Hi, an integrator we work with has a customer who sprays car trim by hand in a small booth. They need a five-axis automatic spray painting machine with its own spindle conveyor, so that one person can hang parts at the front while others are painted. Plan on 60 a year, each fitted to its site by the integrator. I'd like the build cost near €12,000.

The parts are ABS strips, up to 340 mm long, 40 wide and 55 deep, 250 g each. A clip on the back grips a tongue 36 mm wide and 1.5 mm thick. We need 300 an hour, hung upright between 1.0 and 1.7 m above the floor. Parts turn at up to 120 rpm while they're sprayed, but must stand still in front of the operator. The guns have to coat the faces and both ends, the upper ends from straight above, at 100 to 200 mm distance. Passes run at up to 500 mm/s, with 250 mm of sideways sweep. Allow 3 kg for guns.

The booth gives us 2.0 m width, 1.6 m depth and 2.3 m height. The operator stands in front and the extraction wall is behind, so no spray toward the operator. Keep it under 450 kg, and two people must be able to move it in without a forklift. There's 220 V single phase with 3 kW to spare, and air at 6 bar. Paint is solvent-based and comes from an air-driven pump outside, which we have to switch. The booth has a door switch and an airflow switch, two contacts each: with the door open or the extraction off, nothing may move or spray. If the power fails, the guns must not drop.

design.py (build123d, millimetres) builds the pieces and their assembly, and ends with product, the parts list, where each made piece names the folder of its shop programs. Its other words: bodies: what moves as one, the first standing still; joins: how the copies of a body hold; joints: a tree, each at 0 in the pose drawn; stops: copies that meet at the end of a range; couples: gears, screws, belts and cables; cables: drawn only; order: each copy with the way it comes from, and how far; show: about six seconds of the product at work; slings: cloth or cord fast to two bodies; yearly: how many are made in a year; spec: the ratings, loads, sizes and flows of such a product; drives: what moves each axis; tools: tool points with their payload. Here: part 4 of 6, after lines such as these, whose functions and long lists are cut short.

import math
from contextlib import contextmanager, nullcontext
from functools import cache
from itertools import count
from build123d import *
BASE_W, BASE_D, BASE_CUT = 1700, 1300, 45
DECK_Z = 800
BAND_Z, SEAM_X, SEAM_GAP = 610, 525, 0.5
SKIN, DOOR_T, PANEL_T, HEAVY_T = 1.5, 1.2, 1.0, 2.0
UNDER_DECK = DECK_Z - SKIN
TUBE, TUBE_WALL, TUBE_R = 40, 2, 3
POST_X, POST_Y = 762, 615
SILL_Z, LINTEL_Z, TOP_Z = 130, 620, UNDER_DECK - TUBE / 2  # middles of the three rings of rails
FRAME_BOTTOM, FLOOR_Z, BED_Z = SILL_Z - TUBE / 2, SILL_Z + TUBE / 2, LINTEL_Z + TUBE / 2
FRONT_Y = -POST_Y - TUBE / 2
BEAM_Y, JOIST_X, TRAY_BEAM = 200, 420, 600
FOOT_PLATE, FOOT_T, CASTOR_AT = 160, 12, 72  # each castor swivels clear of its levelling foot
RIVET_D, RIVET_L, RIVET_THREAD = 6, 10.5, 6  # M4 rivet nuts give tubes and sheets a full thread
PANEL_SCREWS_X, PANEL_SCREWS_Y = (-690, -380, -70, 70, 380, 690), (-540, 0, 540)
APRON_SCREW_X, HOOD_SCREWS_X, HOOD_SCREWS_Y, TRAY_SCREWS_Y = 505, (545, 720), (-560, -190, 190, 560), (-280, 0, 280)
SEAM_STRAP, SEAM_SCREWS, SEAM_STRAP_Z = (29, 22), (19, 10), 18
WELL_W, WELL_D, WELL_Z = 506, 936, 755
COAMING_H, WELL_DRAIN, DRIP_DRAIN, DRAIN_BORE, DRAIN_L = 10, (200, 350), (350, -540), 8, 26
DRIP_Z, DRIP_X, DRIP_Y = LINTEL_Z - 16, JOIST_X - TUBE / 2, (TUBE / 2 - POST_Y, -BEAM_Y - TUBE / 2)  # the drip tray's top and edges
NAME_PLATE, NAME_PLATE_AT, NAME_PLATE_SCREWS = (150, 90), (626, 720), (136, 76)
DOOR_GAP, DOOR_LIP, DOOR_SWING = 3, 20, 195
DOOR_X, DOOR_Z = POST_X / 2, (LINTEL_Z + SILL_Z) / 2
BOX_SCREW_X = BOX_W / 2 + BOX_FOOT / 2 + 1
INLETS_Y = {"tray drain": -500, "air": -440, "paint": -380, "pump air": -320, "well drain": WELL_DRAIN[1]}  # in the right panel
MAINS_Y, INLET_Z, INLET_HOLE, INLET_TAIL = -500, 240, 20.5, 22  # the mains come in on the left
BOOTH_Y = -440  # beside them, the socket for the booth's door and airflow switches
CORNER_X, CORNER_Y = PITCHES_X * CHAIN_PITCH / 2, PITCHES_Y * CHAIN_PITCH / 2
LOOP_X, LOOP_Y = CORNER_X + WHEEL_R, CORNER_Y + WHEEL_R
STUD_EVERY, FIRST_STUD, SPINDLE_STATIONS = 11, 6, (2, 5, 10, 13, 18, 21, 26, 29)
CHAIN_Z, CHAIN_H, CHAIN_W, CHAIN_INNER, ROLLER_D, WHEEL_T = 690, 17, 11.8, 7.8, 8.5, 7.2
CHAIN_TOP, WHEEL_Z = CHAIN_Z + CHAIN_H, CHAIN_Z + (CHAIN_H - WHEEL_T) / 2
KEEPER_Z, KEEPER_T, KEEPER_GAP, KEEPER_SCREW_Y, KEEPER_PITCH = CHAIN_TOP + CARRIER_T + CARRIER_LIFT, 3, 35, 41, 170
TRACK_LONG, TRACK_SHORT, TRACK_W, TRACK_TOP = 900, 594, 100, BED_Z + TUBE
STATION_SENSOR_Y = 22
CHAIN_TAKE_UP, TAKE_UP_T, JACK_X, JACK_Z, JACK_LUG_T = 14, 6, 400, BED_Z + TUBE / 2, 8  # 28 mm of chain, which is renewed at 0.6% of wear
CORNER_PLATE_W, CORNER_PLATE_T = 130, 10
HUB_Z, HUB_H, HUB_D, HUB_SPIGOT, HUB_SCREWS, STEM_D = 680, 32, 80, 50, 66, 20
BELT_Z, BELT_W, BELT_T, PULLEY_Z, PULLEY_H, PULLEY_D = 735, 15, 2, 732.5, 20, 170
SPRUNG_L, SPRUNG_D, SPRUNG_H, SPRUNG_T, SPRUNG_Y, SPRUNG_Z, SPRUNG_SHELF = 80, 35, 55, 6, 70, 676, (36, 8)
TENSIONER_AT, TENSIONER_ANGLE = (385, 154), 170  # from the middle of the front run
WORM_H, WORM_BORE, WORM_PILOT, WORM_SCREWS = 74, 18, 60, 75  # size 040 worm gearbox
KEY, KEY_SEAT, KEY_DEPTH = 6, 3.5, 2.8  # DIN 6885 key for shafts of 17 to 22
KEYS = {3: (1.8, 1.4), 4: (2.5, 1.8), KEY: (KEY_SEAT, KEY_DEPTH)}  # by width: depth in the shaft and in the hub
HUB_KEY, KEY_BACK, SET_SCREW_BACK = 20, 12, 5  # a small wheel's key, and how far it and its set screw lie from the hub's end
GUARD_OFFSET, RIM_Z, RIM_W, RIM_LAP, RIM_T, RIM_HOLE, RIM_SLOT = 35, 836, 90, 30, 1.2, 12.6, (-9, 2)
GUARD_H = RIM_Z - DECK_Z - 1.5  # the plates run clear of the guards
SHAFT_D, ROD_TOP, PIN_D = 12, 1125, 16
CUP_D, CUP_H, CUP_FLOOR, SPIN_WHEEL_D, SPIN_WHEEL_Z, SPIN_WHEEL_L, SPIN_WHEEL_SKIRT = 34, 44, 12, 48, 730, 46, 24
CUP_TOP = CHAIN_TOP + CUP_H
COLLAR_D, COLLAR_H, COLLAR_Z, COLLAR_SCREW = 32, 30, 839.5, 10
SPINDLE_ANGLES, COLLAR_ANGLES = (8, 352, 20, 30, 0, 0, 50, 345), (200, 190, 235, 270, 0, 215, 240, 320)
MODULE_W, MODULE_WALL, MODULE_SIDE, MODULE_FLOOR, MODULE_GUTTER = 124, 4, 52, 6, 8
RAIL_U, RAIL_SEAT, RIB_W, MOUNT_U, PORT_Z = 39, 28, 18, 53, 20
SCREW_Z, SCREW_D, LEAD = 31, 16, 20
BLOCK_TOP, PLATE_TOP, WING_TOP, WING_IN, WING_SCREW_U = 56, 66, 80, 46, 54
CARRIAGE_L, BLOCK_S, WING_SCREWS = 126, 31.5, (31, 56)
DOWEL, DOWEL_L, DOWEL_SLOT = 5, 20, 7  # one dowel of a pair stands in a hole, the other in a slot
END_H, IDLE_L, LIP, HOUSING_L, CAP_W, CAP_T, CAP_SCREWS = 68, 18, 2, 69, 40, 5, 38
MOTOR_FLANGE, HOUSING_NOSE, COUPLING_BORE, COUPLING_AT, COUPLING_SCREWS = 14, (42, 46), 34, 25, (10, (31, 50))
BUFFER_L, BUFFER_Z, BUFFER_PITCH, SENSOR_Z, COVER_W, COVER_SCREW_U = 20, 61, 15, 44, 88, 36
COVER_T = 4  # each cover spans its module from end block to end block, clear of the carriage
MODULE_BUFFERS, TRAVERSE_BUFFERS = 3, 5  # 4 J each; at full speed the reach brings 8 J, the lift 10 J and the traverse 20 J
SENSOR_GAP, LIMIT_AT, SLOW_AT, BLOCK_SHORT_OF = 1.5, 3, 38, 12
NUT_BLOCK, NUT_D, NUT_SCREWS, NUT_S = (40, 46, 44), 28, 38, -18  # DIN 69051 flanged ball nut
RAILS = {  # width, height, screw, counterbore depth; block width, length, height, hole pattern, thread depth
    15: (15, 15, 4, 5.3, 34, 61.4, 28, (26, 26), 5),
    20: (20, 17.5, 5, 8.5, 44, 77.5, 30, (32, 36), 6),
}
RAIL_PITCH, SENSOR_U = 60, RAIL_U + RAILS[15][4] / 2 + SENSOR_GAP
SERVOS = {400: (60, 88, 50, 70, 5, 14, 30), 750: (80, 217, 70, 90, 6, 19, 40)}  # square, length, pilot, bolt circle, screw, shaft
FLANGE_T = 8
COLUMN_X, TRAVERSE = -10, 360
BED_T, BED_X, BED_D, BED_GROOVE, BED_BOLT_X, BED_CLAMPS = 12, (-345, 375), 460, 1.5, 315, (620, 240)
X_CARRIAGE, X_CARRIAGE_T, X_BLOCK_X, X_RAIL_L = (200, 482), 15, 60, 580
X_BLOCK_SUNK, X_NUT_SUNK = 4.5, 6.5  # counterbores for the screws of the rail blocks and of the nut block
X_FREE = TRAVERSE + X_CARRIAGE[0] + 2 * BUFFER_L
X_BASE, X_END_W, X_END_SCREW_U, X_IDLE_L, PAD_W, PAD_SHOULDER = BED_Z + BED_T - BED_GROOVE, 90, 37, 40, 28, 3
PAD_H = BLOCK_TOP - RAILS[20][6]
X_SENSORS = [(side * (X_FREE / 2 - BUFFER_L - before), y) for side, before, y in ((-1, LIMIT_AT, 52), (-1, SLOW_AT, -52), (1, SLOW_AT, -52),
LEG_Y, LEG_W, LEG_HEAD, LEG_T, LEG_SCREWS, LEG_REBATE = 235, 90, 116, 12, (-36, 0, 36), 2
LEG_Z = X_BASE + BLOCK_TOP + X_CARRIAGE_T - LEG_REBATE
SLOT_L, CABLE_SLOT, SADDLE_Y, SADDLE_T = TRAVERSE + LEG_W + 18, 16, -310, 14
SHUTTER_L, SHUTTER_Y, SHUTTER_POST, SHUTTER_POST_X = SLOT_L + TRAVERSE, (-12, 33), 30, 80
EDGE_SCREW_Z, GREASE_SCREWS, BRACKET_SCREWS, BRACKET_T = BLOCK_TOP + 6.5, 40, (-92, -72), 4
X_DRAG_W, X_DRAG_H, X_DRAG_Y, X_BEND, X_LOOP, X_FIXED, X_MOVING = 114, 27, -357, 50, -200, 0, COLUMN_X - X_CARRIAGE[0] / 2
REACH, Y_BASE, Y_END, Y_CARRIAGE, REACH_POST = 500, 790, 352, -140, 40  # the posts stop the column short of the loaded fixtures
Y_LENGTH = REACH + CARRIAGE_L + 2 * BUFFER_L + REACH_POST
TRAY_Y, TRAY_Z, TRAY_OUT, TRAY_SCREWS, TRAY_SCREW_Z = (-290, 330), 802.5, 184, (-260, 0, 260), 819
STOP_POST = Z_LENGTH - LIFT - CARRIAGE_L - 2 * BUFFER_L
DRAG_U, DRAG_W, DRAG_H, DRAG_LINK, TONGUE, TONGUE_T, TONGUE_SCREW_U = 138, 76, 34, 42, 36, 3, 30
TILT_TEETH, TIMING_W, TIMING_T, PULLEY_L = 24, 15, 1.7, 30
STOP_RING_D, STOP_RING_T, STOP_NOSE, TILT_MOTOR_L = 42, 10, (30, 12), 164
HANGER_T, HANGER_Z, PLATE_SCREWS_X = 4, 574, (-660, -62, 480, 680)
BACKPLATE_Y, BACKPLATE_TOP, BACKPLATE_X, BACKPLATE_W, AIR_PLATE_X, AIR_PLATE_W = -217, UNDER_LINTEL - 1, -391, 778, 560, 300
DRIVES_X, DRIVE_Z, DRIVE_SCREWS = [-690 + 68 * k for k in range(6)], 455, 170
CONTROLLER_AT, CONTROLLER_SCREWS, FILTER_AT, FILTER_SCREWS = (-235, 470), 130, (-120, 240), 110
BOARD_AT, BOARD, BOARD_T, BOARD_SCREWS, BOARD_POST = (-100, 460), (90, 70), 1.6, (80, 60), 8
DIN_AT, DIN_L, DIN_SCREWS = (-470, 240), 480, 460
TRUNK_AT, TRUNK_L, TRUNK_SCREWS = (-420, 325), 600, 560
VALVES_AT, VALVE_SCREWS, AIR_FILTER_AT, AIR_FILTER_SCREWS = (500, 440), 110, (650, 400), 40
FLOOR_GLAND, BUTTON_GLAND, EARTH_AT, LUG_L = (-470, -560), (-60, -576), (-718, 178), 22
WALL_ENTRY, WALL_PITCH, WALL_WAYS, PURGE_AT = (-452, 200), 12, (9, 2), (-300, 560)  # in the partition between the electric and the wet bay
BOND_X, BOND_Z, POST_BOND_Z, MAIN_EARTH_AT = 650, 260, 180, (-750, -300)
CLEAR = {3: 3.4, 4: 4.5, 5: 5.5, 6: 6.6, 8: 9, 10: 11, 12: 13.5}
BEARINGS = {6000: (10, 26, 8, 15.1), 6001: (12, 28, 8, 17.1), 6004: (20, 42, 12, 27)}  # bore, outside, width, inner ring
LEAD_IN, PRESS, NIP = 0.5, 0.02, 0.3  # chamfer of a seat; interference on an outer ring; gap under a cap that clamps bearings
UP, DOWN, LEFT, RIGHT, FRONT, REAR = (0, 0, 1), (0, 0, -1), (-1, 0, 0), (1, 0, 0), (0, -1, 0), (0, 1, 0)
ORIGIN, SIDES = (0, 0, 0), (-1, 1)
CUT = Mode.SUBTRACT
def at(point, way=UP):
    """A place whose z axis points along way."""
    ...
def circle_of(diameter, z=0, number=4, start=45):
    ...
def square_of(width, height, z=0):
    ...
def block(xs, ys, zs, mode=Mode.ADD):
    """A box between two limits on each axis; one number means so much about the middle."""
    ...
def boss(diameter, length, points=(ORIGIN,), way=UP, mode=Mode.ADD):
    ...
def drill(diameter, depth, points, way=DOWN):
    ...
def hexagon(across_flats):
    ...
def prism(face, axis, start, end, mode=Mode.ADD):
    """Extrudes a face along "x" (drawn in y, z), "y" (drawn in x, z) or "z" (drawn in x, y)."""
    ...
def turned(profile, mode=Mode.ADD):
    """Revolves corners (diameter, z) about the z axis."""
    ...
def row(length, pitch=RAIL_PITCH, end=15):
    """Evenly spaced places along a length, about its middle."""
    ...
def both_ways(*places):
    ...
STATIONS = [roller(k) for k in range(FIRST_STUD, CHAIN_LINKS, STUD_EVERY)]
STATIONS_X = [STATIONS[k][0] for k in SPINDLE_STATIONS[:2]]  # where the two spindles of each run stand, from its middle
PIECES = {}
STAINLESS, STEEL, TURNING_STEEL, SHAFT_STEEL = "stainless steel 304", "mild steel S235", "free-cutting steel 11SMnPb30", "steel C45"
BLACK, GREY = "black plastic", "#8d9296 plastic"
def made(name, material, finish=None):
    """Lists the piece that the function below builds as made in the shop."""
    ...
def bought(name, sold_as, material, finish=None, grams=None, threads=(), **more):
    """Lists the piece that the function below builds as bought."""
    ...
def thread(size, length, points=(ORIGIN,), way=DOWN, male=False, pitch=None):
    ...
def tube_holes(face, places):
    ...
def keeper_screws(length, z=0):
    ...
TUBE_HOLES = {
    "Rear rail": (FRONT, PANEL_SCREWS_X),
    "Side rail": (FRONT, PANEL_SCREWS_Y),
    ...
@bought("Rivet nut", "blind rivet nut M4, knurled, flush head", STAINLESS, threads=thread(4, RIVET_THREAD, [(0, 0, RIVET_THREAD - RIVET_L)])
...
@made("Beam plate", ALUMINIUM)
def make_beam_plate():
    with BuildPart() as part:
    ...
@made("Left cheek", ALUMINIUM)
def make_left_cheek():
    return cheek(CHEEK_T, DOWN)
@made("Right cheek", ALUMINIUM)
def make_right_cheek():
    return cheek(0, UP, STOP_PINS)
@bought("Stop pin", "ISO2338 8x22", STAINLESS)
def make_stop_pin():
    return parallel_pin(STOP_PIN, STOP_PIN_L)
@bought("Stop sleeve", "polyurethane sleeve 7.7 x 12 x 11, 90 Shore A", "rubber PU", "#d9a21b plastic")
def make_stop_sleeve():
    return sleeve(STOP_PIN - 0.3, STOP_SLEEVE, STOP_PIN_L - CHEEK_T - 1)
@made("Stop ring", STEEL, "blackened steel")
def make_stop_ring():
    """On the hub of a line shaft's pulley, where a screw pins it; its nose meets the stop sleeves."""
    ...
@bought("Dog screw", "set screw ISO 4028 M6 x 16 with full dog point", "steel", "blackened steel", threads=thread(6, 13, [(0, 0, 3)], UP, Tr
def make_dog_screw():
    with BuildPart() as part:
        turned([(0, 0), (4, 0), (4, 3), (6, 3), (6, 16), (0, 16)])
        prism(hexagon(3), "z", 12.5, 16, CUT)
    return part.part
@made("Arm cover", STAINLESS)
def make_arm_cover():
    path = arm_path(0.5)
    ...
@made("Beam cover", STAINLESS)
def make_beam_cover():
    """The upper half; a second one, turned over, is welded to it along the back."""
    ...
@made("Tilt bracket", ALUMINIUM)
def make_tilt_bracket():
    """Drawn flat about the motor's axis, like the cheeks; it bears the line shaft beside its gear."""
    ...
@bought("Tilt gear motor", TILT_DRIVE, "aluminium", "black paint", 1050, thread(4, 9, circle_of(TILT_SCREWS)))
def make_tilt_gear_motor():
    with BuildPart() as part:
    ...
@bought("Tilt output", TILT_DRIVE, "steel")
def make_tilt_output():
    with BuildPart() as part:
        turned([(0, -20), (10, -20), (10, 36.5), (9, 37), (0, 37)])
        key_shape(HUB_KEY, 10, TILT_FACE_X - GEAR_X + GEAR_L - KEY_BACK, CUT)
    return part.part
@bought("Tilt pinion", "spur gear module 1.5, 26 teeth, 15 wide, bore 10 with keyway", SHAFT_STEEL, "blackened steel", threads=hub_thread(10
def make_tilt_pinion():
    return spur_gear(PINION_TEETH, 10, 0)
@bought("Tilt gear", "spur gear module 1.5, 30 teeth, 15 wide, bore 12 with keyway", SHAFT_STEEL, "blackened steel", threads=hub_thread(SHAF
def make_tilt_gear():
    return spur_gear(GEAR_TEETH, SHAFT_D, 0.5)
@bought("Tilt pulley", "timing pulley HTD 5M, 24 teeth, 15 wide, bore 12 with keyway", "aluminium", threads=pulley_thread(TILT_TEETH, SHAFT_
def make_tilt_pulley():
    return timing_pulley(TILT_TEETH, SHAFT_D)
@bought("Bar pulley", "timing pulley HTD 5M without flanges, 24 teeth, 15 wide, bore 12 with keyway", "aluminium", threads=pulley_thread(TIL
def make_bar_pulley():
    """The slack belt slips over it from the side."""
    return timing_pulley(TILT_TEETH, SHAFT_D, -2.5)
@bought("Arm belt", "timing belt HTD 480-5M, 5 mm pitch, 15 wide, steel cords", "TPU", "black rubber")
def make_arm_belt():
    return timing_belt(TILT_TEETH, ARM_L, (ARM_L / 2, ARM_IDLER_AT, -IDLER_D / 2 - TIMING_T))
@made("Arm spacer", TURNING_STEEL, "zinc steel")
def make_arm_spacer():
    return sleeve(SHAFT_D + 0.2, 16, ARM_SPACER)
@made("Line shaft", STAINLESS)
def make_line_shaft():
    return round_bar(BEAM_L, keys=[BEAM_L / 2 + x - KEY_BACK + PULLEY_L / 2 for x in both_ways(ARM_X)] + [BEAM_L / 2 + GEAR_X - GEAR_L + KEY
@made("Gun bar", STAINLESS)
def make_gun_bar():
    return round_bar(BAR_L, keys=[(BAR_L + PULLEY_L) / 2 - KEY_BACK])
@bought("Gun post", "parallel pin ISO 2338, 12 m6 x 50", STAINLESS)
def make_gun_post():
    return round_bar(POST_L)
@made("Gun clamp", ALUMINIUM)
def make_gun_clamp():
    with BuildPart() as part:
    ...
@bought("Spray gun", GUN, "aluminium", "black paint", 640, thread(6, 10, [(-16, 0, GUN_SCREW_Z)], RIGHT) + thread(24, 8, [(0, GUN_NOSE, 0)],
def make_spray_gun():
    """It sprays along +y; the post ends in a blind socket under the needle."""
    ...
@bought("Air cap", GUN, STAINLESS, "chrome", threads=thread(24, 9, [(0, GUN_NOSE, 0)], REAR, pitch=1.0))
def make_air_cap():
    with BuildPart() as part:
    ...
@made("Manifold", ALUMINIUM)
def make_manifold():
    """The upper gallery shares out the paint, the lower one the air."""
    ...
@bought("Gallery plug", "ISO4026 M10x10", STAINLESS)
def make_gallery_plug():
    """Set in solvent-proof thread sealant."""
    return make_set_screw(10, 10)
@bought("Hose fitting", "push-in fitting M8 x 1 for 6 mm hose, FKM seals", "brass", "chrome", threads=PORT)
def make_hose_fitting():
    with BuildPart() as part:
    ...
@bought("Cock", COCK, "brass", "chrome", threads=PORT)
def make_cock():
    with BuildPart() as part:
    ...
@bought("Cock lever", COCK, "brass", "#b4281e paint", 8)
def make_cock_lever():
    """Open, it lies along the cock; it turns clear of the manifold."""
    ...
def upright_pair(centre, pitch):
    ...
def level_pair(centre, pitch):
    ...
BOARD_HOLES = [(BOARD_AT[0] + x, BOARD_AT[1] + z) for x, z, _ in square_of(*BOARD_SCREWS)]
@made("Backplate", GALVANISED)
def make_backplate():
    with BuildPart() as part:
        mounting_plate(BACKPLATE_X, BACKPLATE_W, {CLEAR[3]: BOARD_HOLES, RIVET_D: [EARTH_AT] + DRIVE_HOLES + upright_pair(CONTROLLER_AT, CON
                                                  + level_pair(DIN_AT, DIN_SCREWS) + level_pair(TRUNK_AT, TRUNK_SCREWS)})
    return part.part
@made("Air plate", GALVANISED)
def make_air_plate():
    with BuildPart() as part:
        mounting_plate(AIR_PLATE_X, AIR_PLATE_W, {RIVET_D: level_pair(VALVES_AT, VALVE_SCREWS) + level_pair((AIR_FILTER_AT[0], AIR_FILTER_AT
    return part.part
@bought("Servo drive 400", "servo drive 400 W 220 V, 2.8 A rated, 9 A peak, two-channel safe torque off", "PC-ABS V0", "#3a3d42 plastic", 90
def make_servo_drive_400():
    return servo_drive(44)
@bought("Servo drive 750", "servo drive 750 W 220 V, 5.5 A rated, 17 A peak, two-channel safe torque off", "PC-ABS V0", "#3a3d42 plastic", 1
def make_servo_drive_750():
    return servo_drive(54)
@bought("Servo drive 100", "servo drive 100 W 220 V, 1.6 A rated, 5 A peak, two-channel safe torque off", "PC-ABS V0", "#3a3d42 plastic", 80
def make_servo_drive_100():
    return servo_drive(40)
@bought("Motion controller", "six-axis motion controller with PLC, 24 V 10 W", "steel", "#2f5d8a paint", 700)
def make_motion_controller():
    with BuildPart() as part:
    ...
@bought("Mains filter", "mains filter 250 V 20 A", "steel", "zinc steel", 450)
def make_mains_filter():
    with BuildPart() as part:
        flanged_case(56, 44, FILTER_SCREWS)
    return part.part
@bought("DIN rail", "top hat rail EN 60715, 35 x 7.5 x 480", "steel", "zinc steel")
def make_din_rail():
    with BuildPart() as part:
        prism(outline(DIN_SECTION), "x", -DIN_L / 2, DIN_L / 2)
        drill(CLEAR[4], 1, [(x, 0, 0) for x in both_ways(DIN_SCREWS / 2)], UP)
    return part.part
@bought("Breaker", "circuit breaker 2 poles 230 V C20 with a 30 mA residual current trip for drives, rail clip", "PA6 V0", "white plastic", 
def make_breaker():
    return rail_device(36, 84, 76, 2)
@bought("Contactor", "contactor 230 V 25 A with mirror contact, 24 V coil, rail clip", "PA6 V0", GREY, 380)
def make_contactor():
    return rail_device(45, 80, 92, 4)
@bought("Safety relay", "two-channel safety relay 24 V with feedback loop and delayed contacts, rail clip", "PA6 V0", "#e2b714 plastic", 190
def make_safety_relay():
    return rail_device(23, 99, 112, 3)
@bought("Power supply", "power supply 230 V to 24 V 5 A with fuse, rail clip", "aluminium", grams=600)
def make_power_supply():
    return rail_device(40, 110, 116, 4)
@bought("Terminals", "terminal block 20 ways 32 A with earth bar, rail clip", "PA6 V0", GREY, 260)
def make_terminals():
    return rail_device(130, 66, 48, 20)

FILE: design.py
@bought("Trunking", "slotted cable trunking 40 x 40 x 600", "PVC", GREY)
def make_trunking():
    with BuildPart() as part:
        block(TRUNK_L, 40, (0, 40))
        block(TRUNK_L, 37, (1.5, 40), CUT)
        with Locations(*[(x, 0, 25) for x in row(TRUNK_L, 34)]):
            Box(14, 40, 30, mode=CUT)
        drill(CLEAR[4], 1.5, [(x, 0, 0) for x in both_ways(TRUNK_SCREWS / 2)], UP)
    return part.part


@made("Valve board", "FR4", "green plastic")
def make_valve_board():
    """Switches the brakes of lift and tilt, and the gun valves."""
    with BuildPart() as part:
        block(*BOARD, (0, BOARD_T))
        drill(3.2, BOARD_T, square_of(*BOARD_SCREWS), UP)
    return part.part


@bought("Board post", "hexagon spacer M3 x 8, male and female", "brass", threads=thread(3, 6, male=True) + thread(3, 6, [(0, 0, BOARD_POST)]))
def make_board_post():
    with BuildPart() as part:
        prism(hexagon(5.5), "z", 0, BOARD_POST)
        boss(3, 6, way=DOWN)
        drill(3, 6, [(0, 0, BOARD_POST)])
    return part.part


def earth_point(shank):
    with BuildPart() as part:
        turned([(0, 0), (9, 0), (9, 7), (4, 7), (4, 13), (0, 13)])
        prism(hexagon(7), "z", 7, 10.2)
        block((0, LUG_L), 6, (6, 7))
        boss(5, 9, [(LUG_L, 0, 8.5)], LEFT)
        if shank:
            boss(4, shank, way=DOWN)
        else:
            boss(16, 3)  # the foot that is welded on
    return part.part


@bought("Earth stud", "earth stud M4 with toothed washer, ring lug and nut", "brass", threads=thread(4, RIVET_L, male=True))
def make_earth_stud():
    return earth_point(RIVET_L)


@bought("Weld stud", "weld-on earth stud M4 with toothed washer, ring lug and nut", STAINLESS)
def make_weld_stud():
    return earth_point(0)


@bought("Valve block", "block of three 3/2 solenoid valves G1/4, 24 V 3 W each, with pilot air port and a shuttle valve behind the first two", "aluminium", grams=750)
def make_valve_block():
    with BuildPart() as part:
        block(VALVE_SCREWS + 14, 56, (0, 22))
        for x in (-28, 0, 28):
            block((x - 11, x + 11), (-34, 30), (22, 56))
            block((x - 11, x + 11), (30, 66), (26, 54))
        drill(CLEAR[4], 22, [(x, 0, 0) for x in both_ways(VALVE_SCREWS / 2)], UP)
    return part.part


@bought("Air filter", "air filter and water trap G1/4 with bracket", "zinc", GREY, 300)
def make_air_filter():
    with BuildPart() as part:
        block(56, (0, 54), (0, 2))
        block(50, (-10, 30), (2, 54))
        boss(42, 90, [(0, -10, 30)], FRONT)
        drill(CLEAR[4], 2, [(x, 45, 0) for x in both_ways(AIR_FILTER_SCREWS / 2)], UP)
    return part.part


# ---------------------------------------------------------------- where each copy stands, in the order of assembly

PLACES, BODIES, JOINS, ORDER, JOINTS, COUPLES, STOPS, SLINGS = {}, {"frame": []}, [], [], [], [], [], []
OPEN_STEPS = [ORDER]
FLOOR, FROM_BEHIND = Location(), [[0, 0, -120], [0, BASE_D, 0]]


def heading(place, way=UP):
    """The direction in the machine of a direction in a place's own coordinates."""
    return [round(v, 6) + 0.0 for v in (place * Pos(way)).position - place.position]


def point(place, local=ORIGIN):
    return [round(v, 3) for v in (place * Pos(local)).position]


def register(name, place, body):
    PLACES.setdefault(name, []).append(place)
    copy = f"{name}-{len(PLACES[name])}"
    BODIES.setdefault(body, []).append(copy)
    return copy


def step(copies, way, travel):
    OPEN_STEPS[-1].append({"put": copies, "from": list(way), "travel": travel})


def join(how, copy, *others):
    JOINS.extend([copy, other, how] for other in others)


def put(name, place, way=None, body="frame", travel=150, **joins):
    """One copy comes from way (its own +z if none is given), and is joined as the keywords say."""
    copy = register(name, place, body)
    step([copy], way or heading(place), travel)
    for how, others in joins.items():
        join(how, copy, *([others] if isinstance(others, str) else others))
    return copy


def put_all(name, places, way=None, body="frame", travel=150):
    copies = [register(name, place, body) for place in places]
    step(copies, way or heading(places[0]), travel)
    return copies

def put_unit(parts, place, way=None, travel=150):
    """The parts (name, body) of one bought unit go in together."""
    copies = [register(name, place, body) for name, body in parts]
    step(copies, way or heading(place), travel)
    return copies


def put_belt(name, place, body="frame"):
    copy = register(name, place, body)
    OPEN_STEPS[-1].append({"put": [copy], "in_place": "threaded"})
    return copy


@contextmanager
def group(name, way, travel=150):
    """What is put inside is built aside first, and goes in as one."""
    OPEN_STEPS.append([])
    yield
    steps = OPEN_STEPS.pop()
    OPEN_STEPS[-1].append({"group": name, "steps": steps})
    step([f"@{name}"], way, travel)


SCREW_KINDS = {"Cap": ("ISO4762", "blackened steel"), "Button": ("ISO7380", STAINLESS), "Set": ("ISO4026", "blackened steel")}

def screws(kind, size, length, place, points, out=UP, body="frame", travel=None):
    """Screws whose heads bear at points and look along out, both in place's coordinates; all are set with medium thread lock."""
    name, (standard, finish) = f"{kind} screw M{size}x{length}", SCREW_KINDS[kind]
    PIECES[name] = {"bought": f"{standard} M{size}x{length}", "finish": finish}
    return put_all(name, [place * at(p, out) for p in points], None, body, travel or length + 12)


def rivet_nuts(host, places, name="Rivet nut"):
    for copy in put_all(name, places, travel=20):
        join("crimp", copy, host)


def bearing(number, place, inner_body, outer_body, way=None, housing=None):
    inner, outer = put_unit([(f"Bearing {number} inner", inner_body), (f"Bearing {number} outer", outer_body)], place, way, 80)
    if housing:
        join("press", outer, housing)
    return inner


def fit_sensors(name, places, nut_at, body="frame", way_in=None):
    """Each is screwed in to its gap and locked."""
    put_all(name, places, body=body, travel=nut_at + 25)
    for place in places:
        if way_in:
            ORDER.append({"put": [register("Sensor nut", place * Pos(0, 0, nut_at), body)], "path": way_in})
        else:
            put("Sensor nut", place * Pos(0, 0, nut_at), body=body, travel=25)


def hinge(name, on, place, **more):
    JOINTS.append({"name": name, "type": "hinge", "on": on, "moves": name, "at": point(place), "axis": heading(place), **more})


def belt_drive(follows, drive, follower, driver, belt, **more):
    COUPLES.append({"follows": follows, "drive": drive, "between": [follower, driver], "belt": belt, **more})


def turn(angle):
    return Rot(0, 0, angle)


def across(side):
    """As drawn on the right, or turned round for the left."""
    return turn(90 - 90 * side)


def fit_track(name, length, run, **joins):
    """A track with a shelf for the sprung arm of each station."""
    place = RUNS[run] * Pos(0, 0, BED_Z + TUBE / 2)
    tube = put(name, place, **joins)
    for x in STATIONS_X:
        put("Station shelf", station_arm(run, x)[0] * Pos(0, 0, SPRUNG_Z), weld=tube)
    rivet_nuts(tube, [place * Pos(p) for p in keeper_screws(length, TUBE / 2)])
    return tube


def weld_frame():
    """TIG-welded in a jig, from the floor up."""
    upright, posts, rails = Rot(0, 90, 0), {}, {}
    for i, j, angle in ((-1, -1, 0), (1, -1, 90), (1, 1, 180), (-1, 1, 270)):
        plate = put("Foot plate", Pos(i * POST_X, j * POST_Y, FRAME_BOTTOM) * turn(angle))
        posts[i, j] = put("Corner post", Pos(i * POST_X, j * POST_Y, (FRAME_BOTTOM + UNDER_DECK) / 2) * upright, UP, weld=plate)

    def ring(z, front, rear, side):
        for k, name in ((-1, front), (1, rear)):
            rails["x", k, z] = put(name, Pos(0, k * POST_Y, z) * across(-k), UP, travel=750, weld=[posts[-1, k], posts[1, k]])
            rails["y", k, z] = put(side, Pos(k * POST_X, 0, z) * turn(90 * k), UP, travel=750, weld=[posts[k, -1], posts[k, 1]])
        return [rails["y", k, z] for k in SIDES]

    sills = ring(SILL_Z, "Cross rail", "Rear rail", "Side rail")
    floor_beam = put("Floor beam", Pos(0, -BEAM_Y, SILL_Z), weld=sills)
    floor = put("Floor", Pos(0, 0, FLOOR_Z), travel=700, weld=[*sills, floor_beam])
    centre = put("Centre post", Pos(0, -POST_Y, DOOR_Z + PANEL_T / 2) * upright, UP, weld=floor)
    door_stops = {k: put("Door stop", Pos(k * TUBE / 2, FRONT_Y + DOOR_LIP + HANGER_T * (k < 0), DOOR_Z) * across(k), FRONT, weld=centre) for k in SIDES}
    with group("partition", UP, 500):
        partition = put("Partition", FLOOR)
        put("Wall entry", FLOOR, RIGHT, travel=20, snap=partition)
    join("weld", partition, floor, centre)
    lintels = ring(LINTEL_Z, "Cross rail", "Rear rail", "Side rail")
    join("weld", centre, rails["x", -1, LINTEL_Z])
    beams = {j: put("Bed beam", Pos(0, j * BEAM_Y, LINTEL_Z), weld=lintels) for j in SIDES}
    for x in PLATE_SCREWS_X:
        put("Hanger", Pos(x, BACKPLATE_Y + HANGER_T, HANGER_Z), FRONT, weld=beams[-1])
    joists = {}
    for i, j, _ in square_of(2, 2):
        joists[i, j] = put("Joist", Pos(i * JOIST_X, j * (BEAM_Y + POST_Y) / 2, LINTEL_Z) * turn(90), weld=[beams[j], rails["x", j, LINTEL_Z]])
        corner, bearers = Pos(i * CORNER_X, j * CORNER_Y, BED_Z), [joists[i, j], rails["y", i, LINTEL_Z]]
        if j < 0:
            roof = put("Corner roof", corner * (Pos(0, 0, -PANEL_T) * Rot(0, 180, 0) if i < 0 else FLOOR), UP)
            put("Gearbox plate", corner * across(i), weld=[*bearers, roof])
        else:
            put("Axle plate", corner * across(i), weld=bearers)
            put("Jack lug", Pos(i * JACK_X, POST_Y - JACK_LUG_T / 2, BED_Z), weld=rails["x", j, LINTEL_Z])
    with group("drip tray", UP):
        tray = put("Drip tray", Pos(0, 0, DRIP_Z))
        put("Drain tail", Pos(*DRIP_DRAIN, DRIP_Z - PANEL_T), DOWN, weld=tray)
        put("Tray entry", Pos(0, 0, DRIP_Z), travel=20, snap=tray)
        rivet_nuts(tray, [Pos(p) * Pos(0, 0, DRIP_Z) for p in X_TONGUE_SCREWS])
    join("weld", tray, partition, beams[-1], rails["x", -1, LINTEL_Z], *[joists[i, -1] for i in SIDES])
    put("Tensioner shelf", TENSIONER * Pos(0, 0, SPRUNG_Z), weld=fit_track("Long track", TRACK_LONG, 0, weld=[joists[i, -1] for i in SIDES]))
    for run, k in ((1, 1), (3, -1)):
        fit_track("Short track", TRACK_SHORT, run, weld=list(beams.values()))
        rivet_nuts(beams[k], [Pos(x, k * BEAM_Y, BED_Z) for x in both_ways(BED_BOLT_X)], "Large rivet nut")
        props = [put("Tray post", Pos(k * JOIST_X, j * BEAM_Y, (BED_Z + UNDER_DECK - TUBE) / 2) * upright, UP, weld=beams[j]) for j in SIDES]
        put("Tray beam", Pos(k * JOIST_X, 0, TOP_Z) * turn(90), weld=props)
    ring(TOP_Z, "Long top rail", "Long top rail", "Side top rail")
    for i, j in posts:
        put("Levelling foot", Pos(i * POST_X, j * POST_Y, 0), DOWN)
        put("Castor", Pos(i * (POST_X - CASTOR_AT), j * (POST_Y - CASTOR_AT), FRAME_BOTTOM - FOOT_T) * across(-i), DOWN)
    for name, (face, places) in TUBE_HOLES.items():
        for k, tube in enumerate(PLACES[name], 1):
            rivet_nuts(f"{name}-{k}", [tube * at(p, face) for p in tube_holes(face, places)])
    for side in SIDES:
        put("Weld stud", at((side * POST_X, TUBE / 2 - POST_Y, POST_BOND_Z), REAR) * across(-side), travel=30, weld=posts[side, -1])
    put("Weld stud", Pos(*MAIN_EARTH_AT, FLOOR_Z + PANEL_T), travel=30, weld=floor)
    return posts, door_stops


def on_backplate(x, z):
    return at((x, BACKPLATE_Y - HEAVY_T, z), FRONT)


def fit_control_gear():
    base = Pos(0, BACKPLATE_Y, FLOOR_Z + PANEL_T)

    def mount(name, centre, holes, foot=2, length=12):
        rivet_nuts(plate, [on_backplate(*p) for p in holes])
        copy = put(name, on_backplate(*centre))
        screws("Button" if length < 20 else "Cap", 4, length, FLOOR, [(x, BACKPLATE_Y - HEAVY_T - foot, z) for x, z in holes], FRONT)
        return copy

    with group("control gear", LEFT, 820):
        plate = put("Backplate", base)
        for x, watts in zip(DRIVES_X, (400, 400, 400, 400, 750, 100)):
            mount(f"Servo drive {watts}", (x, DRIVE_Z), upright_pair((x, DRIVE_Z), DRIVE_SCREWS))
        mount("Motion controller", CONTROLLER_AT, upright_pair(CONTROLLER_AT, CONTROLLER_SCREWS))
        mount("Mains filter", FILTER_AT, upright_pair(FILTER_AT, FILTER_SCREWS))
        mount("Trunking", TRUNK_AT, level_pair(TRUNK_AT, TRUNK_SCREWS), 1.5)
        rail = mount("DIN rail", DIN_AT, level_pair(DIN_AT, DIN_SCREWS), 1)
        for name, places in RAIL_DEVICES.items():
            for x in places:
                put(name, on_backplate(DIN_AT[0] + x, DIN_AT[1]), LEFT, travel=x + DIN_L / 2 + 100, clamp=rail)  # its spring clip grips the rail
        rivet_nuts(plate, [on_backplate(*EARTH_AT)])
        put("Earth stud", on_backplate(*EARTH_AT))
        put_all("Board post", [on_backplate(*p) for p in BOARD_HOLES])
        put_all("Nut M3", [at((x, BACKPLATE_Y, z), REAR) for x, z in BOARD_HOLES], travel=20)
        put("Valve board", on_backplate(*BOARD_AT) * Pos(0, 0, BOARD_POST))
        screws("Button", 3, 6, on_backplate(*BOARD_AT), square_of(*BOARD_SCREWS, BOARD_POST + BOARD_T))
    with group("air gear", RIGHT, 450):
        plate = put("Air plate", base)
        mount("Valve block", VALVES_AT, level_pair(VALVES_AT, VALVE_SCREWS), 22, 35)
        mount("Air filter", AIR_FILTER_AT, level_pair((AIR_FILTER_AT[0], AIR_FILTER_AT[1] + 45), AIR_FILTER_SCREWS))
    screws("Button", 4, 8, FLOOR, [(x, BACKPLATE_Y - HEAVY_T, HANGER_Z) for x in PLATE_SCREWS_X], FRONT)
    screws("Button", 4, 12, FLOOR, [(x, -BEAM_Y, FLOOR_Z + PANEL_T + HEAVY_T) for x in PLATE_SCREWS_X])
    put("Gland", at((*FLOOR_GLAND, FLOOR_Z), DOWN), travel=40)
    put("Gland nut", Pos(*FLOOR_GLAND, FLOOR_Z + PANEL_T), travel=40)
    put("Gland", Pos(*BUTTON_GLAND, DRIP_Z), travel=40)
    put("Gland nut", at((*BUTTON_GLAND, DRIP_Z - PANEL_T), DOWN), travel=40)
    put("Purge nozzle", at((PANEL_T / 2, *PURGE_AT), RIGHT), travel=40)
    put("Sensor nut", at((-PANEL_T / 2, *PURGE_AT), LEFT), travel=40)


RAIL_DEVICES = {"Breaker": [220], "Contactor": [152, 84], "Safety relay": [16], "Power supply": [-52], "Terminals": [-154]}  # each under a slot of the trunking
STATION_SENSOR = RUNS[2] * at((STATIONS_X[0], STATION_SENSOR_Y, CHAIN_TOP - SENSOR_GAP), DOWN)


def fit_take_up():
    """The rear track, its guide, its arms and both rear axles slide back as one, so the chain's way stays true."""
    with group("take-up", UP, 200):
        tube = fit_track("Rear track", TRACK_LONG, 2)
        for side in SIDES:
            lying = Pos(side * CORNER_X, CORNER_Y, BED_Z + CORNER_PLATE_T + TAKE_UP_T * (side < 0)) * Rot(0, 90 - 90 * side, 0)
            put("Axle arm", lying, FRONT, weld=tube)
        rivet_nuts(tube, [at((x, LOOP_Y + TRACK_W / 2, JACK_Z), REAR) for x in both_ways(JACK_X)], "Large rivet nut")
    screws("Cap", 8, 80, FLOOR, [(x, POST_Y + JACK_LUG_T / 2, JACK_Z) for x in both_ways(JACK_X)], REAR)


def fit_corner(name, x, y, driven):
    """A chain wheel on its stem. The index shaft drives its wheel, the spin shaft only its pulley; the rear axles stand still."""
    level = lambda z: Pos(x, y, z)
    stem_body = driven or "frame"
    wheel_body = "index" if driven == "index" else f"{name} wheel"
    width, drive = BEARINGS[6004][2], None
    if driven:
        drive = put_unit([("Worm gear motor", "frame"), ("Worm output", driven)], level(BED_Z), DOWN, 200)
        screws("Cap", 6, 20, level(BED_Z), circle_of(WORM_SCREWS, CORNER_PLATE_T))
        with group(f"{driven} shaft", UP, 260):
            stem_copy = put(f"{driven.capitalize()} shaft", level(HUB_Z), body=driven)
            put("Long key", level(WORM_KEY_Z) * Pos(WORM_BORE / 2 - KEY_SEAT, 0), RIGHT, driven, 20, press=stem_copy)
        put("End washer", level(BED_Z - WORM_H - 2), DOWN, driven)
        screws("Cap", 8, 16, level(BED_Z - WORM_H - 2), [ORIGIN], DOWN, driven)
        hinge(driven, "frame", level(BED_Z))
    else:
        stem_copy = put("Corner axle", level(HUB_Z))
        put("Washer M12", level(BED_Z - 2.5), DOWN)
        screws("Cap", 12, 35, level(BED_Z - 2.5), [ORIGIN], DOWN, travel=150)
    if driven == "index":
        put("Long key", level(HUB_KEY_Z) * Pos(STEM_D / 2 - KEY_SEAT, 0), RIGHT, driven, 20, press=stem_copy)
    with group(f"{name} chain wheel", UP):
        hub_copy = put("Drive hub" if driven == "index" else "Idler hub", level(HUB_Z), body=wheel_body)
        if driven != "index":
            bearing(6004, level(HUB_Z), stem_body, wheel_body, DOWN, hub_copy)
            put("Short spacer", level(HUB_Z + width), body=stem_body)
            bearing(6004, level(HUB_Z + HUB_H - width), stem_body, wheel_body, UP, hub_copy)
            hinge(wheel_body, stem_body, level(HUB_Z))
        wheel = put("Chain wheel", level(WHEEL_Z), body=wheel_body)
        screws("Cap", 6, 20, level(WHEEL_Z), circle_of(HUB_SCREWS, WHEEL_T), body=wheel_body)
    put("Carrier ring", level(WHEEL_Z + WHEEL_T), body=wheel_body)
    return wheel_body, wheel, stem_copy, drive


def finish_corner(name, x, y, driven, wheel_body, stem_copy):
    """The keeper ring goes on over the carriers, and the belt's pulley above it."""
    level = lambda z: Pos(x, y, z)
    stem_body, pulley_body, width = driven or "frame", "spin" if driven == "spin" else f"{name} pulley", BEARINGS[6004][2]
    put("Keeper ring", level(KEEPER_Z), body=wheel_body)
    screws("Cap", 5, 20, level(KEEPER_Z), ring_screws(KEEPER_T), body=wheel_body)
    put("Long spacer", level(HUB_Z + HUB_H), body=stem_body)
    if driven == "spin":
        put("Short key", level(PULLEY_KEY_Z) * Pos(STEM_D / 2 - KEY_SEAT, 0), RIGHT, driven, 20, press=stem_copy)
        pulley = put("Drive pulley", level(PULLEY_Z), body=pulley_body)
    else:
        with group(f"{name} belt pulley", UP):
            pulley = put("Idler pulley", level(PULLEY_Z), body=pulley_body)
            bearing(6004, level(PULLEY_Z), stem_body, pulley_body, DOWN, pulley)
        put("Short spacer", level(PULLEY_Z + width), body=stem_body)
        hinge(pulley_body, stem_body, level(PULLEY_Z))
    put("End washer", level(PULLEY_Z + PULLEY_H), body=stem_body)
    screws("Cap", 8, 16, level(PULLEY_Z + PULLEY_H + 2), [ORIGIN], body=stem_body)
    return pulley_body, pulley


def spindle_place(k, z):
    return Pos(*STATIONS[SPINDLE_STATIONS[k]], z) * turn(SPINDLE_ANGLES[k])


def fit_carriers():
    """A rim pin or a spindle on each of the chain's studs."""
    for k, (x, y) in enumerate(STATIONS):
        if k not in SPINDLE_STATIONS:
            with group(f"rim pin {k + 1}", UP):
                put("Pin foot", Pos(x, y, CHAIN_TOP), DOWN, travel=30, press=put("Rim pin", Pos(x, y, CHAIN_TOP)))
    for k in range(len(SPINDLE_STATIONS)):
        body, width, seat_z = f"spindle {k + 1}", BEARINGS[6001][2], CHAIN_TOP + CUP_FLOOR
        with group(body, UP):
            cup = put("Spindle cup", spindle_place(k, CHAIN_TOP))
            with group(f"{body} rod", UP, 60):  # the bearings are pressed on the rod by their inner rings, and then into the cup by the outer ones
                rod = put("Spindle rod", spindle_place(k, seat_z), body=body)
                upper = bearing(6001, spindle_place(k, CUP_TOP - width), body, "frame", DOWN, cup)
                put("Rod spacer", spindle_place(k, seat_z + width), DOWN, body)
                put("Cup spacer", spindle_place(k, seat_z + width), DOWN)
                join("press", rod, upper, bearing(6001, spindle_place(k, seat_z), body, "frame", DOWN, cup))
        hinge(body, "frame", spindle_place(k, CUP_TOP))


def fit_idler(body, on, place, thickness, length):
    """A belt roller on a screw through an arm or a cheek."""
    _, roller_copy = put_unit([("Idler core", on), ("Idler roller", body)], place, travel=30)
    screws("Button", 6, length, place, [(0, 0, -thickness)], DOWN, on)
    hinge(body, on, place)
    return roller_copy


def fit_sprung_arm(name, place, angle, pad=False):
    foot = place * Pos(0, 0, SPRUNG_Z)
    with group(f"{name} arm", UP):
        put("Sprung arm", foot * turn(angle))
        if pad:
            tip = put("Brake pad", arm_tip(foot, angle), travel=30)
            screws("Button", 6, 16, arm_tip(foot, angle), [(0, 0, -SPRUNG_T)], DOWN)
        else:
            tip = fit_idler(name, "frame", arm_tip(foot, angle), SPRUNG_T, 16)
    screws("Cap", 8, 55, foot, [(0, 0, SPRUNG_H - 8.5)])
    return name, tip


def fit_conveyor():
    fit_take_up()
    runs = list(zip(RUNS, ("Long", "Short") * 2, (TRACK_LONG, TRACK_SHORT) * 2))
    for run, kind, _ in runs:
        put(f"{kind} guide", run * Pos(0, 0, TRACK_TOP))
    fit_sensors("Long sensor", [STATION_SENSOR], CHAIN_TOP - SENSOR_GAP - BED_Z, way_in=FROM_BEHIND)  # it sees the spindles' steel flanges, and not the rim pins' feet
    corners = [(name, x, y, driven) for (x, y, _), name, driven in zip(SPIN_WHEELS, ("front right", "rear right", "rear left", "front left"), ("index", None, None, "spin"))]
    wheel_bodies, wheels, stems, drives = zip(*[fit_corner(*corner) for corner in corners])
    # The chain with its pins, cups and rim plates travels round the loop, a quarter of it to 528 degrees of index.
    chain = put_belt("Conveyor chain", Pos(0, 0, CHAIN_Z))
    for body, wheel in zip(wheel_bodies[1:], wheels[1:]):
        belt_drive(body, "index", wheel, wheels[0], chain)
    fit_carriers()
    for run, kind, length in runs:
        for which in ("inner", "outer"):
            put(f"{kind} {which} keeper", run * Pos(0, 0, KEEPER_Z), travel=450)
        screws("Cap", 4, 50, run, keeper_screws(length, KEEPER_Z + KEEPER_T))
    *idle, (_, spin_pulley) = [finish_corner(*corner, body, stem_copy) for corner, body, stem_copy in zip(corners, wheel_bodies, stems)]
    outside = [fit_sprung_arm("tensioner", TENSIONER, TENSIONER_ANGLE)]
    for k in range(len(SPINDLE_STATIONS)):
        body, driven = f"spindle {k + 1}", k > 1
        put("Arm spacer", spindle_place(k, CUP_TOP), body=body, travel=400)
        wheel = put("Spindle wheel", spindle_place(k, SPIN_WHEEL_Z), body=body, travel=400)
        screws("Set", 5, 6, spindle_place(k, SPIN_WHEEL_Z), [(SHAFT_D / 2 + 6, 0, WHEEL_SCREW_Z)], RIGHT, body)
        put("Neck sleeve", spindle_place(k, SPIN_WHEEL_Z + SPIN_WHEEL_L), body=body, travel=400)
        presser = fit_sprung_arm(f"press roller {k + 1}" if driven else f"brake {k + 1}", *station_arm(k // 2, STATIONS_X[k % 2]), not driven)
        idle += [presser] * driven
        outside += [(body, wheel)] * driven
    belt = put_belt("Spin belt", Pos(0, 0, BELT_Z))
    for body, wheel in idle:
        belt_drive(body, "spin", wheel, spin_pulley, belt)
    for body, wheel in outside:
        belt_drive(body, "spin", wheel, spin_pulley, belt, crossed=True)
    return drives[0], drives[3]


def fit_screw(axis, place, carriage_s, housing_name, fixed, moving, front=0):
    """A ball screw with its nut, thrust bearings and housing, built aside and lowered in."""
    body, line = f"{axis} screw", lambda s, way=REAR: place * at((0, s, SCREW_Z), way)
    nut_s, shoulder, toward_motor = carriage_s + NUT_S - NUT_BLOCK[1] / 2, front - NIP, heading(place, REAR)
    with group(body, heading(place)):
        shaft, ball_nut_copy = register(f"{axis.capitalize()} screw", line(shoulder), body), register(f"{axis.capitalize()} nut", line(nut_s), moving)
        step([shaft, ball_nut_copy], heading(place), 50)
        put("Nut block", place * Pos(0, carriage_s + NUT_S, 0), toward_motor, moving, 140 - carriage_s)
        screws("Cap", 5, 20, place, round_screw(NUT_SCREWS, nut_s - 10), FRONT, moving)
        with group(f"{axis} thrust bearings", toward_motor, 100):
            put(housing_name, place, body=fixed)
            for s in (shoulder + BEARINGS[6001][2], shoulder):
                bearing(7001, line(s), body, fixed, heading(place, FRONT))
            put("Bearing cap", line(shoulder, FRONT), body=fixed)
            screws("Cap", 4, 16, place, round_screw(CAP_SCREWS, shoulder - CAP_T), FRONT, fixed)
        put("Lock nut", line(shoulder + THRUST_PAIR), body=body)
    hinge(body, fixed, line(shoulder))
    COUPLES.append({"follows": body, "drive": axis, "ratio": -360 / LEAD * (-1 if axis == "lift" else 1), "between": [shaft, ball_nut_copy], "unit": True})
    return shaft


def fit_buffers(place, y, way, number, fixed, post=None):
    """A row of buffers that ends a stroke, on posts (name, length) or not; returns the middle one."""
    places = [place * at(p, way) for p in buffer_places(number, y)]
    if post:
        put_all(post[0], places, body=fixed, travel=20)
    return put_all("Buffer", [p * Pos(0, 0, post[1] if post else 0) for p in places], body=fixed, travel=20)[number // 2]


def fit_idle_end(axis, place, free, name, length, fixed, buffers, post=None):
    """The floating bearing's block, with the buffers that end the stroke there."""
    with group(f"{axis} idle end", heading(place, FRONT), 30):
        idle = put(name, place * Pos(0, -free - length, 0), body=fixed)
        bearing(6000, place * at((0, -free - 8, SCREW_Z), REAR), f"{axis} screw", fixed, None, idle)
        return fit_buffers(place, -free, REAR, buffers, fixed, post)


def fit_slide_motor(axis, place, face, fixed, shaft):
    body = f"{axis} screw"
    coupling = put("Coupling", place * at((0, face - HOUSING_L + COUPLING_AT, SCREW_Z), REAR), body=body, travel=160, clamp=shaft)
    motor = put_unit([("Slide motor", fixed), ("Slide rotor", body)], place * at((0, face, SCREW_Z), FRONT), heading(place, REAR), 130)
    join("clamp", coupling, motor[1])
    screws("Cap", 5, 16, place, round_screw(SERVOS[400][3], face + FLANGE_T), REAR, fixed, 130)
    return motor


def slide(axis, on, moves, place, way, low, stroke, carriage, buffers):
    JOINTS.append({"name": axis, "type": "slide", "on": on, "moves": moves, "at": point(place), "axis": list(way), "range": [low, low + stroke]})
    STOPS.extend({"joint": axis, "at": value, "between": [carriage, buffer]} for value, buffer in zip((low, low + stroke), buffers))


def fit_traverse():
    place, s = Pos(X_FREE / 2, 0, X_BASE) * turn(-90), COLUMN_X - X_FREE / 2
    face_z = X_BASE + BLOCK_TOP - SENSOR_GAP
    put("Slide bed", Pos(0, 0, BED_Z), travel=200)
    screws("Cap", 8, 30, Pos(0, 0, BED_Z), BED_BOLTS)
    fit_sensors("Long sensor", [at((x, y, face_z), DOWN) for x, y in X_SENSORS], face_z - BED_Z, way_in=FROM_BEHIND)
    for u in both_ways(BEAM_Y):
        put("Rail pad", place * Pos(u, -X_FREE / 2, 0))
        put("Traverse rail", place * Pos(u, -X_FREE / 2, PAD_H))
        screws("Cap", 5, 45, place, [(u, y - X_FREE / 2, PAD_H + RAILS[20][1] - RAILS[20][3]) for y in row(X_RAIL_L)])
        for end in SIDES:
            put("Rail block 20", place * Pos(u, s + end * X_BLOCK_X, PAD_H), (end, 0, 0), "traverse", X_RAIL_L / 2 - X_BLOCK_X + 50 - end * COLUMN_X)
    shaft = fit_screw("traverse", place, s, "Traverse motor housing", "frame", "traverse")
    buffers = [fit_idle_end("traverse", place, X_FREE, "Traverse idle block", X_IDLE_L, "frame", TRAVERSE_BUFFERS), fit_buffers(place, 0, FRONT, TRAVERSE_BUFFERS, "frame")]
    screws("Cap", 6, 80, Pos(0, 0, X_BASE), [(x, y, END_H) for x, y in X_END_SCREWS])
    motor = fit_slide_motor("traverse", place, HOUSING_L, "frame", shaft)
    with group("traverse carriage", UP):
        carriage = put("Traverse carriage", place * Pos(0, s, 0), body="traverse")
        put_all("Leg", [Pos(COLUMN_X, y, LEG_Z) for y in both_ways(LEG_Y)], body="traverse")
        screws("Cap", 6, 30, place * Pos(0, s, BLOCK_TOP), [(u, y, 0) for u in both_ways(LEG_Y) for y in LEG_SCREWS], DOWN, "traverse")
        put("Drag bracket", Pos(COLUMN_X, 0), FRONT, "traverse")
        screws("Cap", 5, 12, Pos(COLUMN_X, 0, X_BASE + EDGE_SCREW_Z), [(x, -X_CARRIAGE[1] / 2 - BRACKET_T, 0) for x in BRACKET_SCREWS], FRONT, "traverse")
        grease = at((COLUMN_X, X_CARRIAGE[1] / 2, X_BASE + EDGE_SCREW_Z), REAR)
        put("Grease block", grease, body="traverse")
        screws("Cap", 5, 25, grease, [(x, 0, 18) for x in both_ways(GREASE_SCREWS / 2)], body="traverse")
    for holes, sunk in ((carriage_screws(20, BEAM_Y, X_BLOCK_X), X_BLOCK_SUNK), (NUT_HOLES, X_NUT_SUNK)):
        screws("Cap", 5, 16, place * Pos(0, s, BLOCK_TOP + X_CARRIAGE_T - sunk), [(u, y, 0) for u, y in holes], body="traverse")
    middle = Pos(0, X_DRAG_Y)
    chain = put_belt("Traverse drag chain", middle * Pos(X_LOOP, 0, X_RUN_Z + X_BEND) * turn(90))
    screws("Button", 4, 16, Pos(0, 0, DRIP_Z + TONGUE_T), X_TONGUE_SCREWS, travel=20)
    screws("Button", 4, 8, middle, [(X_MOVING + TONGUE / 2, u, BRACKET_TOP + TONGUE_T) for u in both_ways(TONGUE_SCREW_U)], body="traverse")
    SLINGS.append([chain, "frame", "traverse"])
    for side in SIDES:
        shutter = Pos(COLUMN_X, side * LEG_Y, LEG_Z + SHUTTER_POST) * across(side)
        put_all("Shutter post", [shutter * Pos(x, 0, -SHUTTER_POST) for x in both_ways(SHUTTER_POST_X)], body="traverse", travel=30)
        ORDER.append({"put": [register("Shutter", shutter, "traverse")], "path": [[0, side * 82, 0], [0, 0, 200]]})  # round the ends of the tray beams
        screws("Button", 4, 8, shutter, [(x, 0, SKIN) for x in both_ways(SHUTTER_POST_X)], body="traverse")
    slide("traverse", "frame", "traverse", place * Pos(0, s, SCREW_Z), RIGHT, -TRAVERSE / 2 - COLUMN_X, TRAVERSE, carriage, buffers)
    return motor


def build_module(axis, place, body_name, free, rail_length, s, housing, sensors, fixed, moving):
    """The extrusion with its rails, screw and carriage; s is where the carriage stands."""
    put(body_name, place, body=fixed)
    put_all(f"{axis.capitalize()} rail", [place * Pos(u, rail_length / 2 - free, RAIL_SEAT) for u in both_ways(RAIL_U)], body=fixed)
    screws("Cap", 4, 20, place * Pos(0, 0, RAILS[15][1] - RAILS[15][3]), rail_holes(free, rail_length), body=fixed)
    for end in (1, -1):
        put_all("Rail block 15", [place * Pos(u, s + end * BLOCK_S, RAIL_SEAT) for u in both_ways(RAIL_U)], heading(place, FRONT), moving, free + s + 100)
    fit_sensors("Short sensor", [place * at((SENSOR_U, y, SENSOR_Z), RIGHT) for y in sensors], MODULE_W / 2 - SENSOR_U, fixed)
    lift = axis == "lift"
    shaft = fit_screw(axis, place, s, housing, fixed, moving, 0 if lift else REACH_NOSE)
    screws("Cap", 6, 20, place, [(u, 10, PORT_Z) for u in both_ways(RAIL_U)], REAR, fixed)
    motor = None if lift else fit_slide_motor(axis, place, MOTOR_FLANGE, fixed, shaft)
    idle_buffer = fit_idle_end(axis, place, free, "Idle block", IDLE_L, fixed, MODULE_BUFFERS, None if lift else ("Reach post", REACH_POST))
    screws("Cap", 6, 20, place, [(u, -free - 10, PORT_Z) for u in both_ways(RAIL_U)], FRONT, fixed)
    drive_buffer = fit_buffers(place, 0, FRONT, MODULE_BUFFERS, fixed, ("Stop post", STOP_POST) if lift else None)
    carriage = put("Carriage", place * Pos(0, s, 0), body=moving)
    for u in both_ways(WING_SCREW_U):
        put("Dowel", place * Pos(u, s, WING_TOP - DOWEL_L / 2), body=moving, travel=20, press=carriage)
    screws("Cap", 4, 10, place * Pos(0, s, PLATE_TOP - 4.5), [(u, y, 0) for u, y in carriage_screws(15, RAIL_U, BLOCK_S)], body=moving)
    screws("Cap", 5, 12, place * Pos(0, s, PLATE_TOP - 5.5), [(u, y, 0) for u, y in NUT_HOLES], body=moving)
    return shaft, motor, carriage, [idle_buffer, drive_buffer]


def cover_module(name, place, free, drive, body):
    put(name, place * Pos(0, 0, END_H), body=body)
    screws("Button", 4, 10, place, [(u, y, END_H + COVER_T) for u, y in cover_screws(free, drive)], body=body)

def fit_skin():
    deck, lip, guard_y = Pos(0, 0, DECK_Z), Pos(0, 0, DECK_Z + GUARD_H - SKIN / 2), LOOP_Y + GUARD_OFFSET
    for name, place, columns in (("Left panel", at((-POST_X - TUBE / 2, 0, DOOR_Z), LEFT), PANEL_SCREWS_Y), ("Rear panel", at((0, -FRONT_Y, DOOR_Z), REAR), PANEL_SCREWS_X),
                                 ("Right panel", at((POST_X + TUBE / 2, 0, DOOR_Z), RIGHT), PANEL_SCREWS_Y)):
        with group(name.lower(), heading(place)):
            put(name, place)
            if name == "Left panel":
                put("Mains inlet", at((-POST_X - TUBE / 2 - PANEL_T, MAINS_Y, INLET_Z), LEFT))
                put("Booth socket", at((-POST_X - TUBE / 2 - PANEL_T, BOOTH_Y, INLET_Z), LEFT))
                put_all("Gland nut", [at((-POST_X - TUBE / 2, y, INLET_Z), RIGHT) for y in (MAINS_Y, BOOTH_Y)], travel=60)
            if name == "Right panel":
                put_all("Gland", [at((POST_X + TUBE / 2 + PANEL_T, y, INLET_Z), RIGHT) for y in INLETS_Y.values()])
                put_all("Gland nut", [at((POST_X + TUBE / 2, y, INLET_Z), LEFT) for y in INLETS_Y.values()], travel=60)
        screws("Button", 4, 12, place, [(x, z, PANEL_T) for x in columns for z in both_ways((LINTEL_Z - SILL_Z) / 2)])
    with group("inner deck", UP, 400):
        sheet = put("Inner deck", deck)
        well = put("Well", Pos(0, 0, WELL_Z), DOWN, weld=sheet)
        put("Drain tail", Pos(*WELL_DRAIN, WELL_Z), DOWN, weld=well)
        for side in SIDES:
            put("Well end", Pos(0, 0, WELL_Z) * across(side) * Pos(0, WELL_D / 2), DOWN, weld=[well, sheet])
            for half in SIDES:
                put("Coaming", Pos(0, side * SLOT_Y, WELL_Z + SKIN) * across(half), weld=well)
            put("Inner lip", lip * across(side), weld=put("Inner guard", deck * across(side), weld=sheet))
    screws("Button", 4, 12, deck, [(x, y, 0) for x in both_ways(JOIST_X) for y in TRAY_SCREWS_Y])
    for side, name in zip(SIDES, ("left hood", "right hood")):
        with group(name, UP, 400):
            sheet = put("End deck", deck * across(side))
            skirt = put("End band", deck * across(side), DOWN, weld=sheet)
            put("End soffit", Pos(0, 0, BAND_Z) * across(side), DOWN, weld=skirt)
            guard = put("Outer guard", deck * across(side), weld=sheet)
            for end in SIDES:
                put("Seam strap", deck * at((side * SEAM_X, end * guard_y, SEAM_STRAP_Z), (0, -end, 0)), travel=20)
                screws("Button", 3, 6, deck * across(side), seam_screws(1, end * side * (guard_y + SKIN)), (0, end * side, 0))
            put("Outer lip", lip * Rot(0, 90 - 90 * side, 0), UP, weld=guard)
            plate = at((side * NAME_PLATE_AT[0], -BASE_D / 2, NAME_PLATE_AT[1]), FRONT)
            put("Name plate", plate)
            screws("Button", 3, 6, plate, square_of(*NAME_PLATE_SCREWS, PANEL_T))
            put_all("Nut M3", [plate * at(p, DOWN) for p in square_of(*NAME_PLATE_SCREWS, -SKIN)], travel=20)
        screws("Button", 4, 12, deck * across(side), [(x, y, 0) for x, y in HOOD_SCREWS])
    with group("front apron", UP, 250):
        put("Grommet", deck, travel=20, snap=put("Front apron", deck))
    put("Rear apron", deck * turn(180), travel=250)
    screws("Button", 4, 12, deck, [(x, -POST_Y, 0) for x in both_ways(APRON_SCREW_X)] + [(x, POST_Y, 0) for x in both_ways(APRON_SCREW_X, BOX_SCREW_X)])
    for i, j, _ in square_of(2, 2):
        screws("Button", 3, 6, deck * across(i), seam_screws(-1, j * (guard_y + SKIN)), (0, j, 0))
    links = [Pos(x, y, RIM_Z + RIM_T * (k % 2)) * turn(math.degrees(math.atan2(y1 - y, x1 - x)))
             for k, ((x, y), (x1, y1)) in enumerate(zip(STATIONS, [*STATIONS[1:], STATIONS[0]]))]
    put_all("Rim plate", links[::2], travel=320)
    put_all("Rim plate", links[1::2], travel=320)
    put_all("Rim screw", [Pos(x, y, RIM_Z + 2 * RIM_T + 0.4) for k, (x, y) in enumerate(STATIONS) if k not in SPINDLE_STATIONS], travel=30)
    for k in range(len(SPINDLE_STATIONS)):
        place = spindle_place(k, COLLAR_Z) * turn(COLLAR_ANGLES[k] - SPINDLE_ANGLES[k])
        put("Collar", place, body=f"spindle {k + 1}", travel=320)
        screws("Cap", 5, 12, place, [(SHAFT_D / 2 + 12, 0, COLLAR_SCREW)], RIGHT, f"spindle {k + 1}")


def fit_reach():
    place, s = Pos(COLUMN_X, Y_END, Y_BASE), Y_CARRIAGE - Y_END
    with group("reach module", UP, 400):
        _, motor, carriage, buffers = build_module("reach", place, "Reach body", Y_LENGTH, Y_LENGTH, s, "Reach motor housing", Y_SENSORS, "traverse", "column")
        saddle = at((COLUMN_X, SADDLE_Y, Y_BASE), DOWN)
        put("Cable saddle", saddle, body="traverse", travel=30)
        screws("Cap", 4, 20, saddle, [(x, 0, SADDLE_T) for x in both_ways(MOUNT_U)], body="traverse")
        put("Chain tray", Pos(COLUMN_X, 0, TRAY_Z), RIGHT, "traverse")
        screws("Button", 4, 8, Pos(COLUMN_X, 0), [(MODULE_W / 2 + HEAVY_T, y, TRAY_SCREW_Z) for y in TRAY_SCREWS], RIGHT, "traverse")
    screws("Cap", 5, 16, Pos(COLUMN_X, 0, Y_BASE), [(u, y, MODULE_GUTTER) for u in both_ways(MOUNT_U) for y in both_ways(LEG_Y)], body="traverse")
    cover_module("Reach cover", place, Y_LENGTH, MOTOR_FLANGE, "traverse")
    slide("reach", "traverse", "column", place * Pos(0, s, SCREW_Z), REAR, REACH_POST + BUFFER_L + CARRIAGE_L / 2 - Y_LENGTH - s, REACH, carriage, buffers)
    return motor


def fit_wheel(name, place, bore, shaft, body, way=None, travel=60, length=PULLEY_L, stop=False):
    """A pulley or gear on its key, with a screw down on the key; a stop ring is pinned in the same hole."""
    width, screw_z = key_width(bore), length - SET_SCREW_BACK
    floor = bore / 2 - KEYS[width][0]
    put(f"Key {width}", place * Pos(floor, 0, length - KEY_BACK), heading(place, RIGHT), body, 10, press=shaft)
    with group(f"{name} {len(PLACES.get(name, ())) + 1}".lower(), way or heading(place), travel) if stop else nullcontext():
        wheel = put(name, place, way, body, travel)
        screws("Set", 5, 6, place, [(floor + width + 6, 0, screw_z)], RIGHT, body)
        if stop:
            put("Stop ring", place * Pos(0, 0, screw_z - STOP_RING_T / 2), body=body, travel=20)
            put("Dog screw", place * at((floor + width + 6, 0, screw_z), RIGHT), body=body, travel=28)
    return wheel
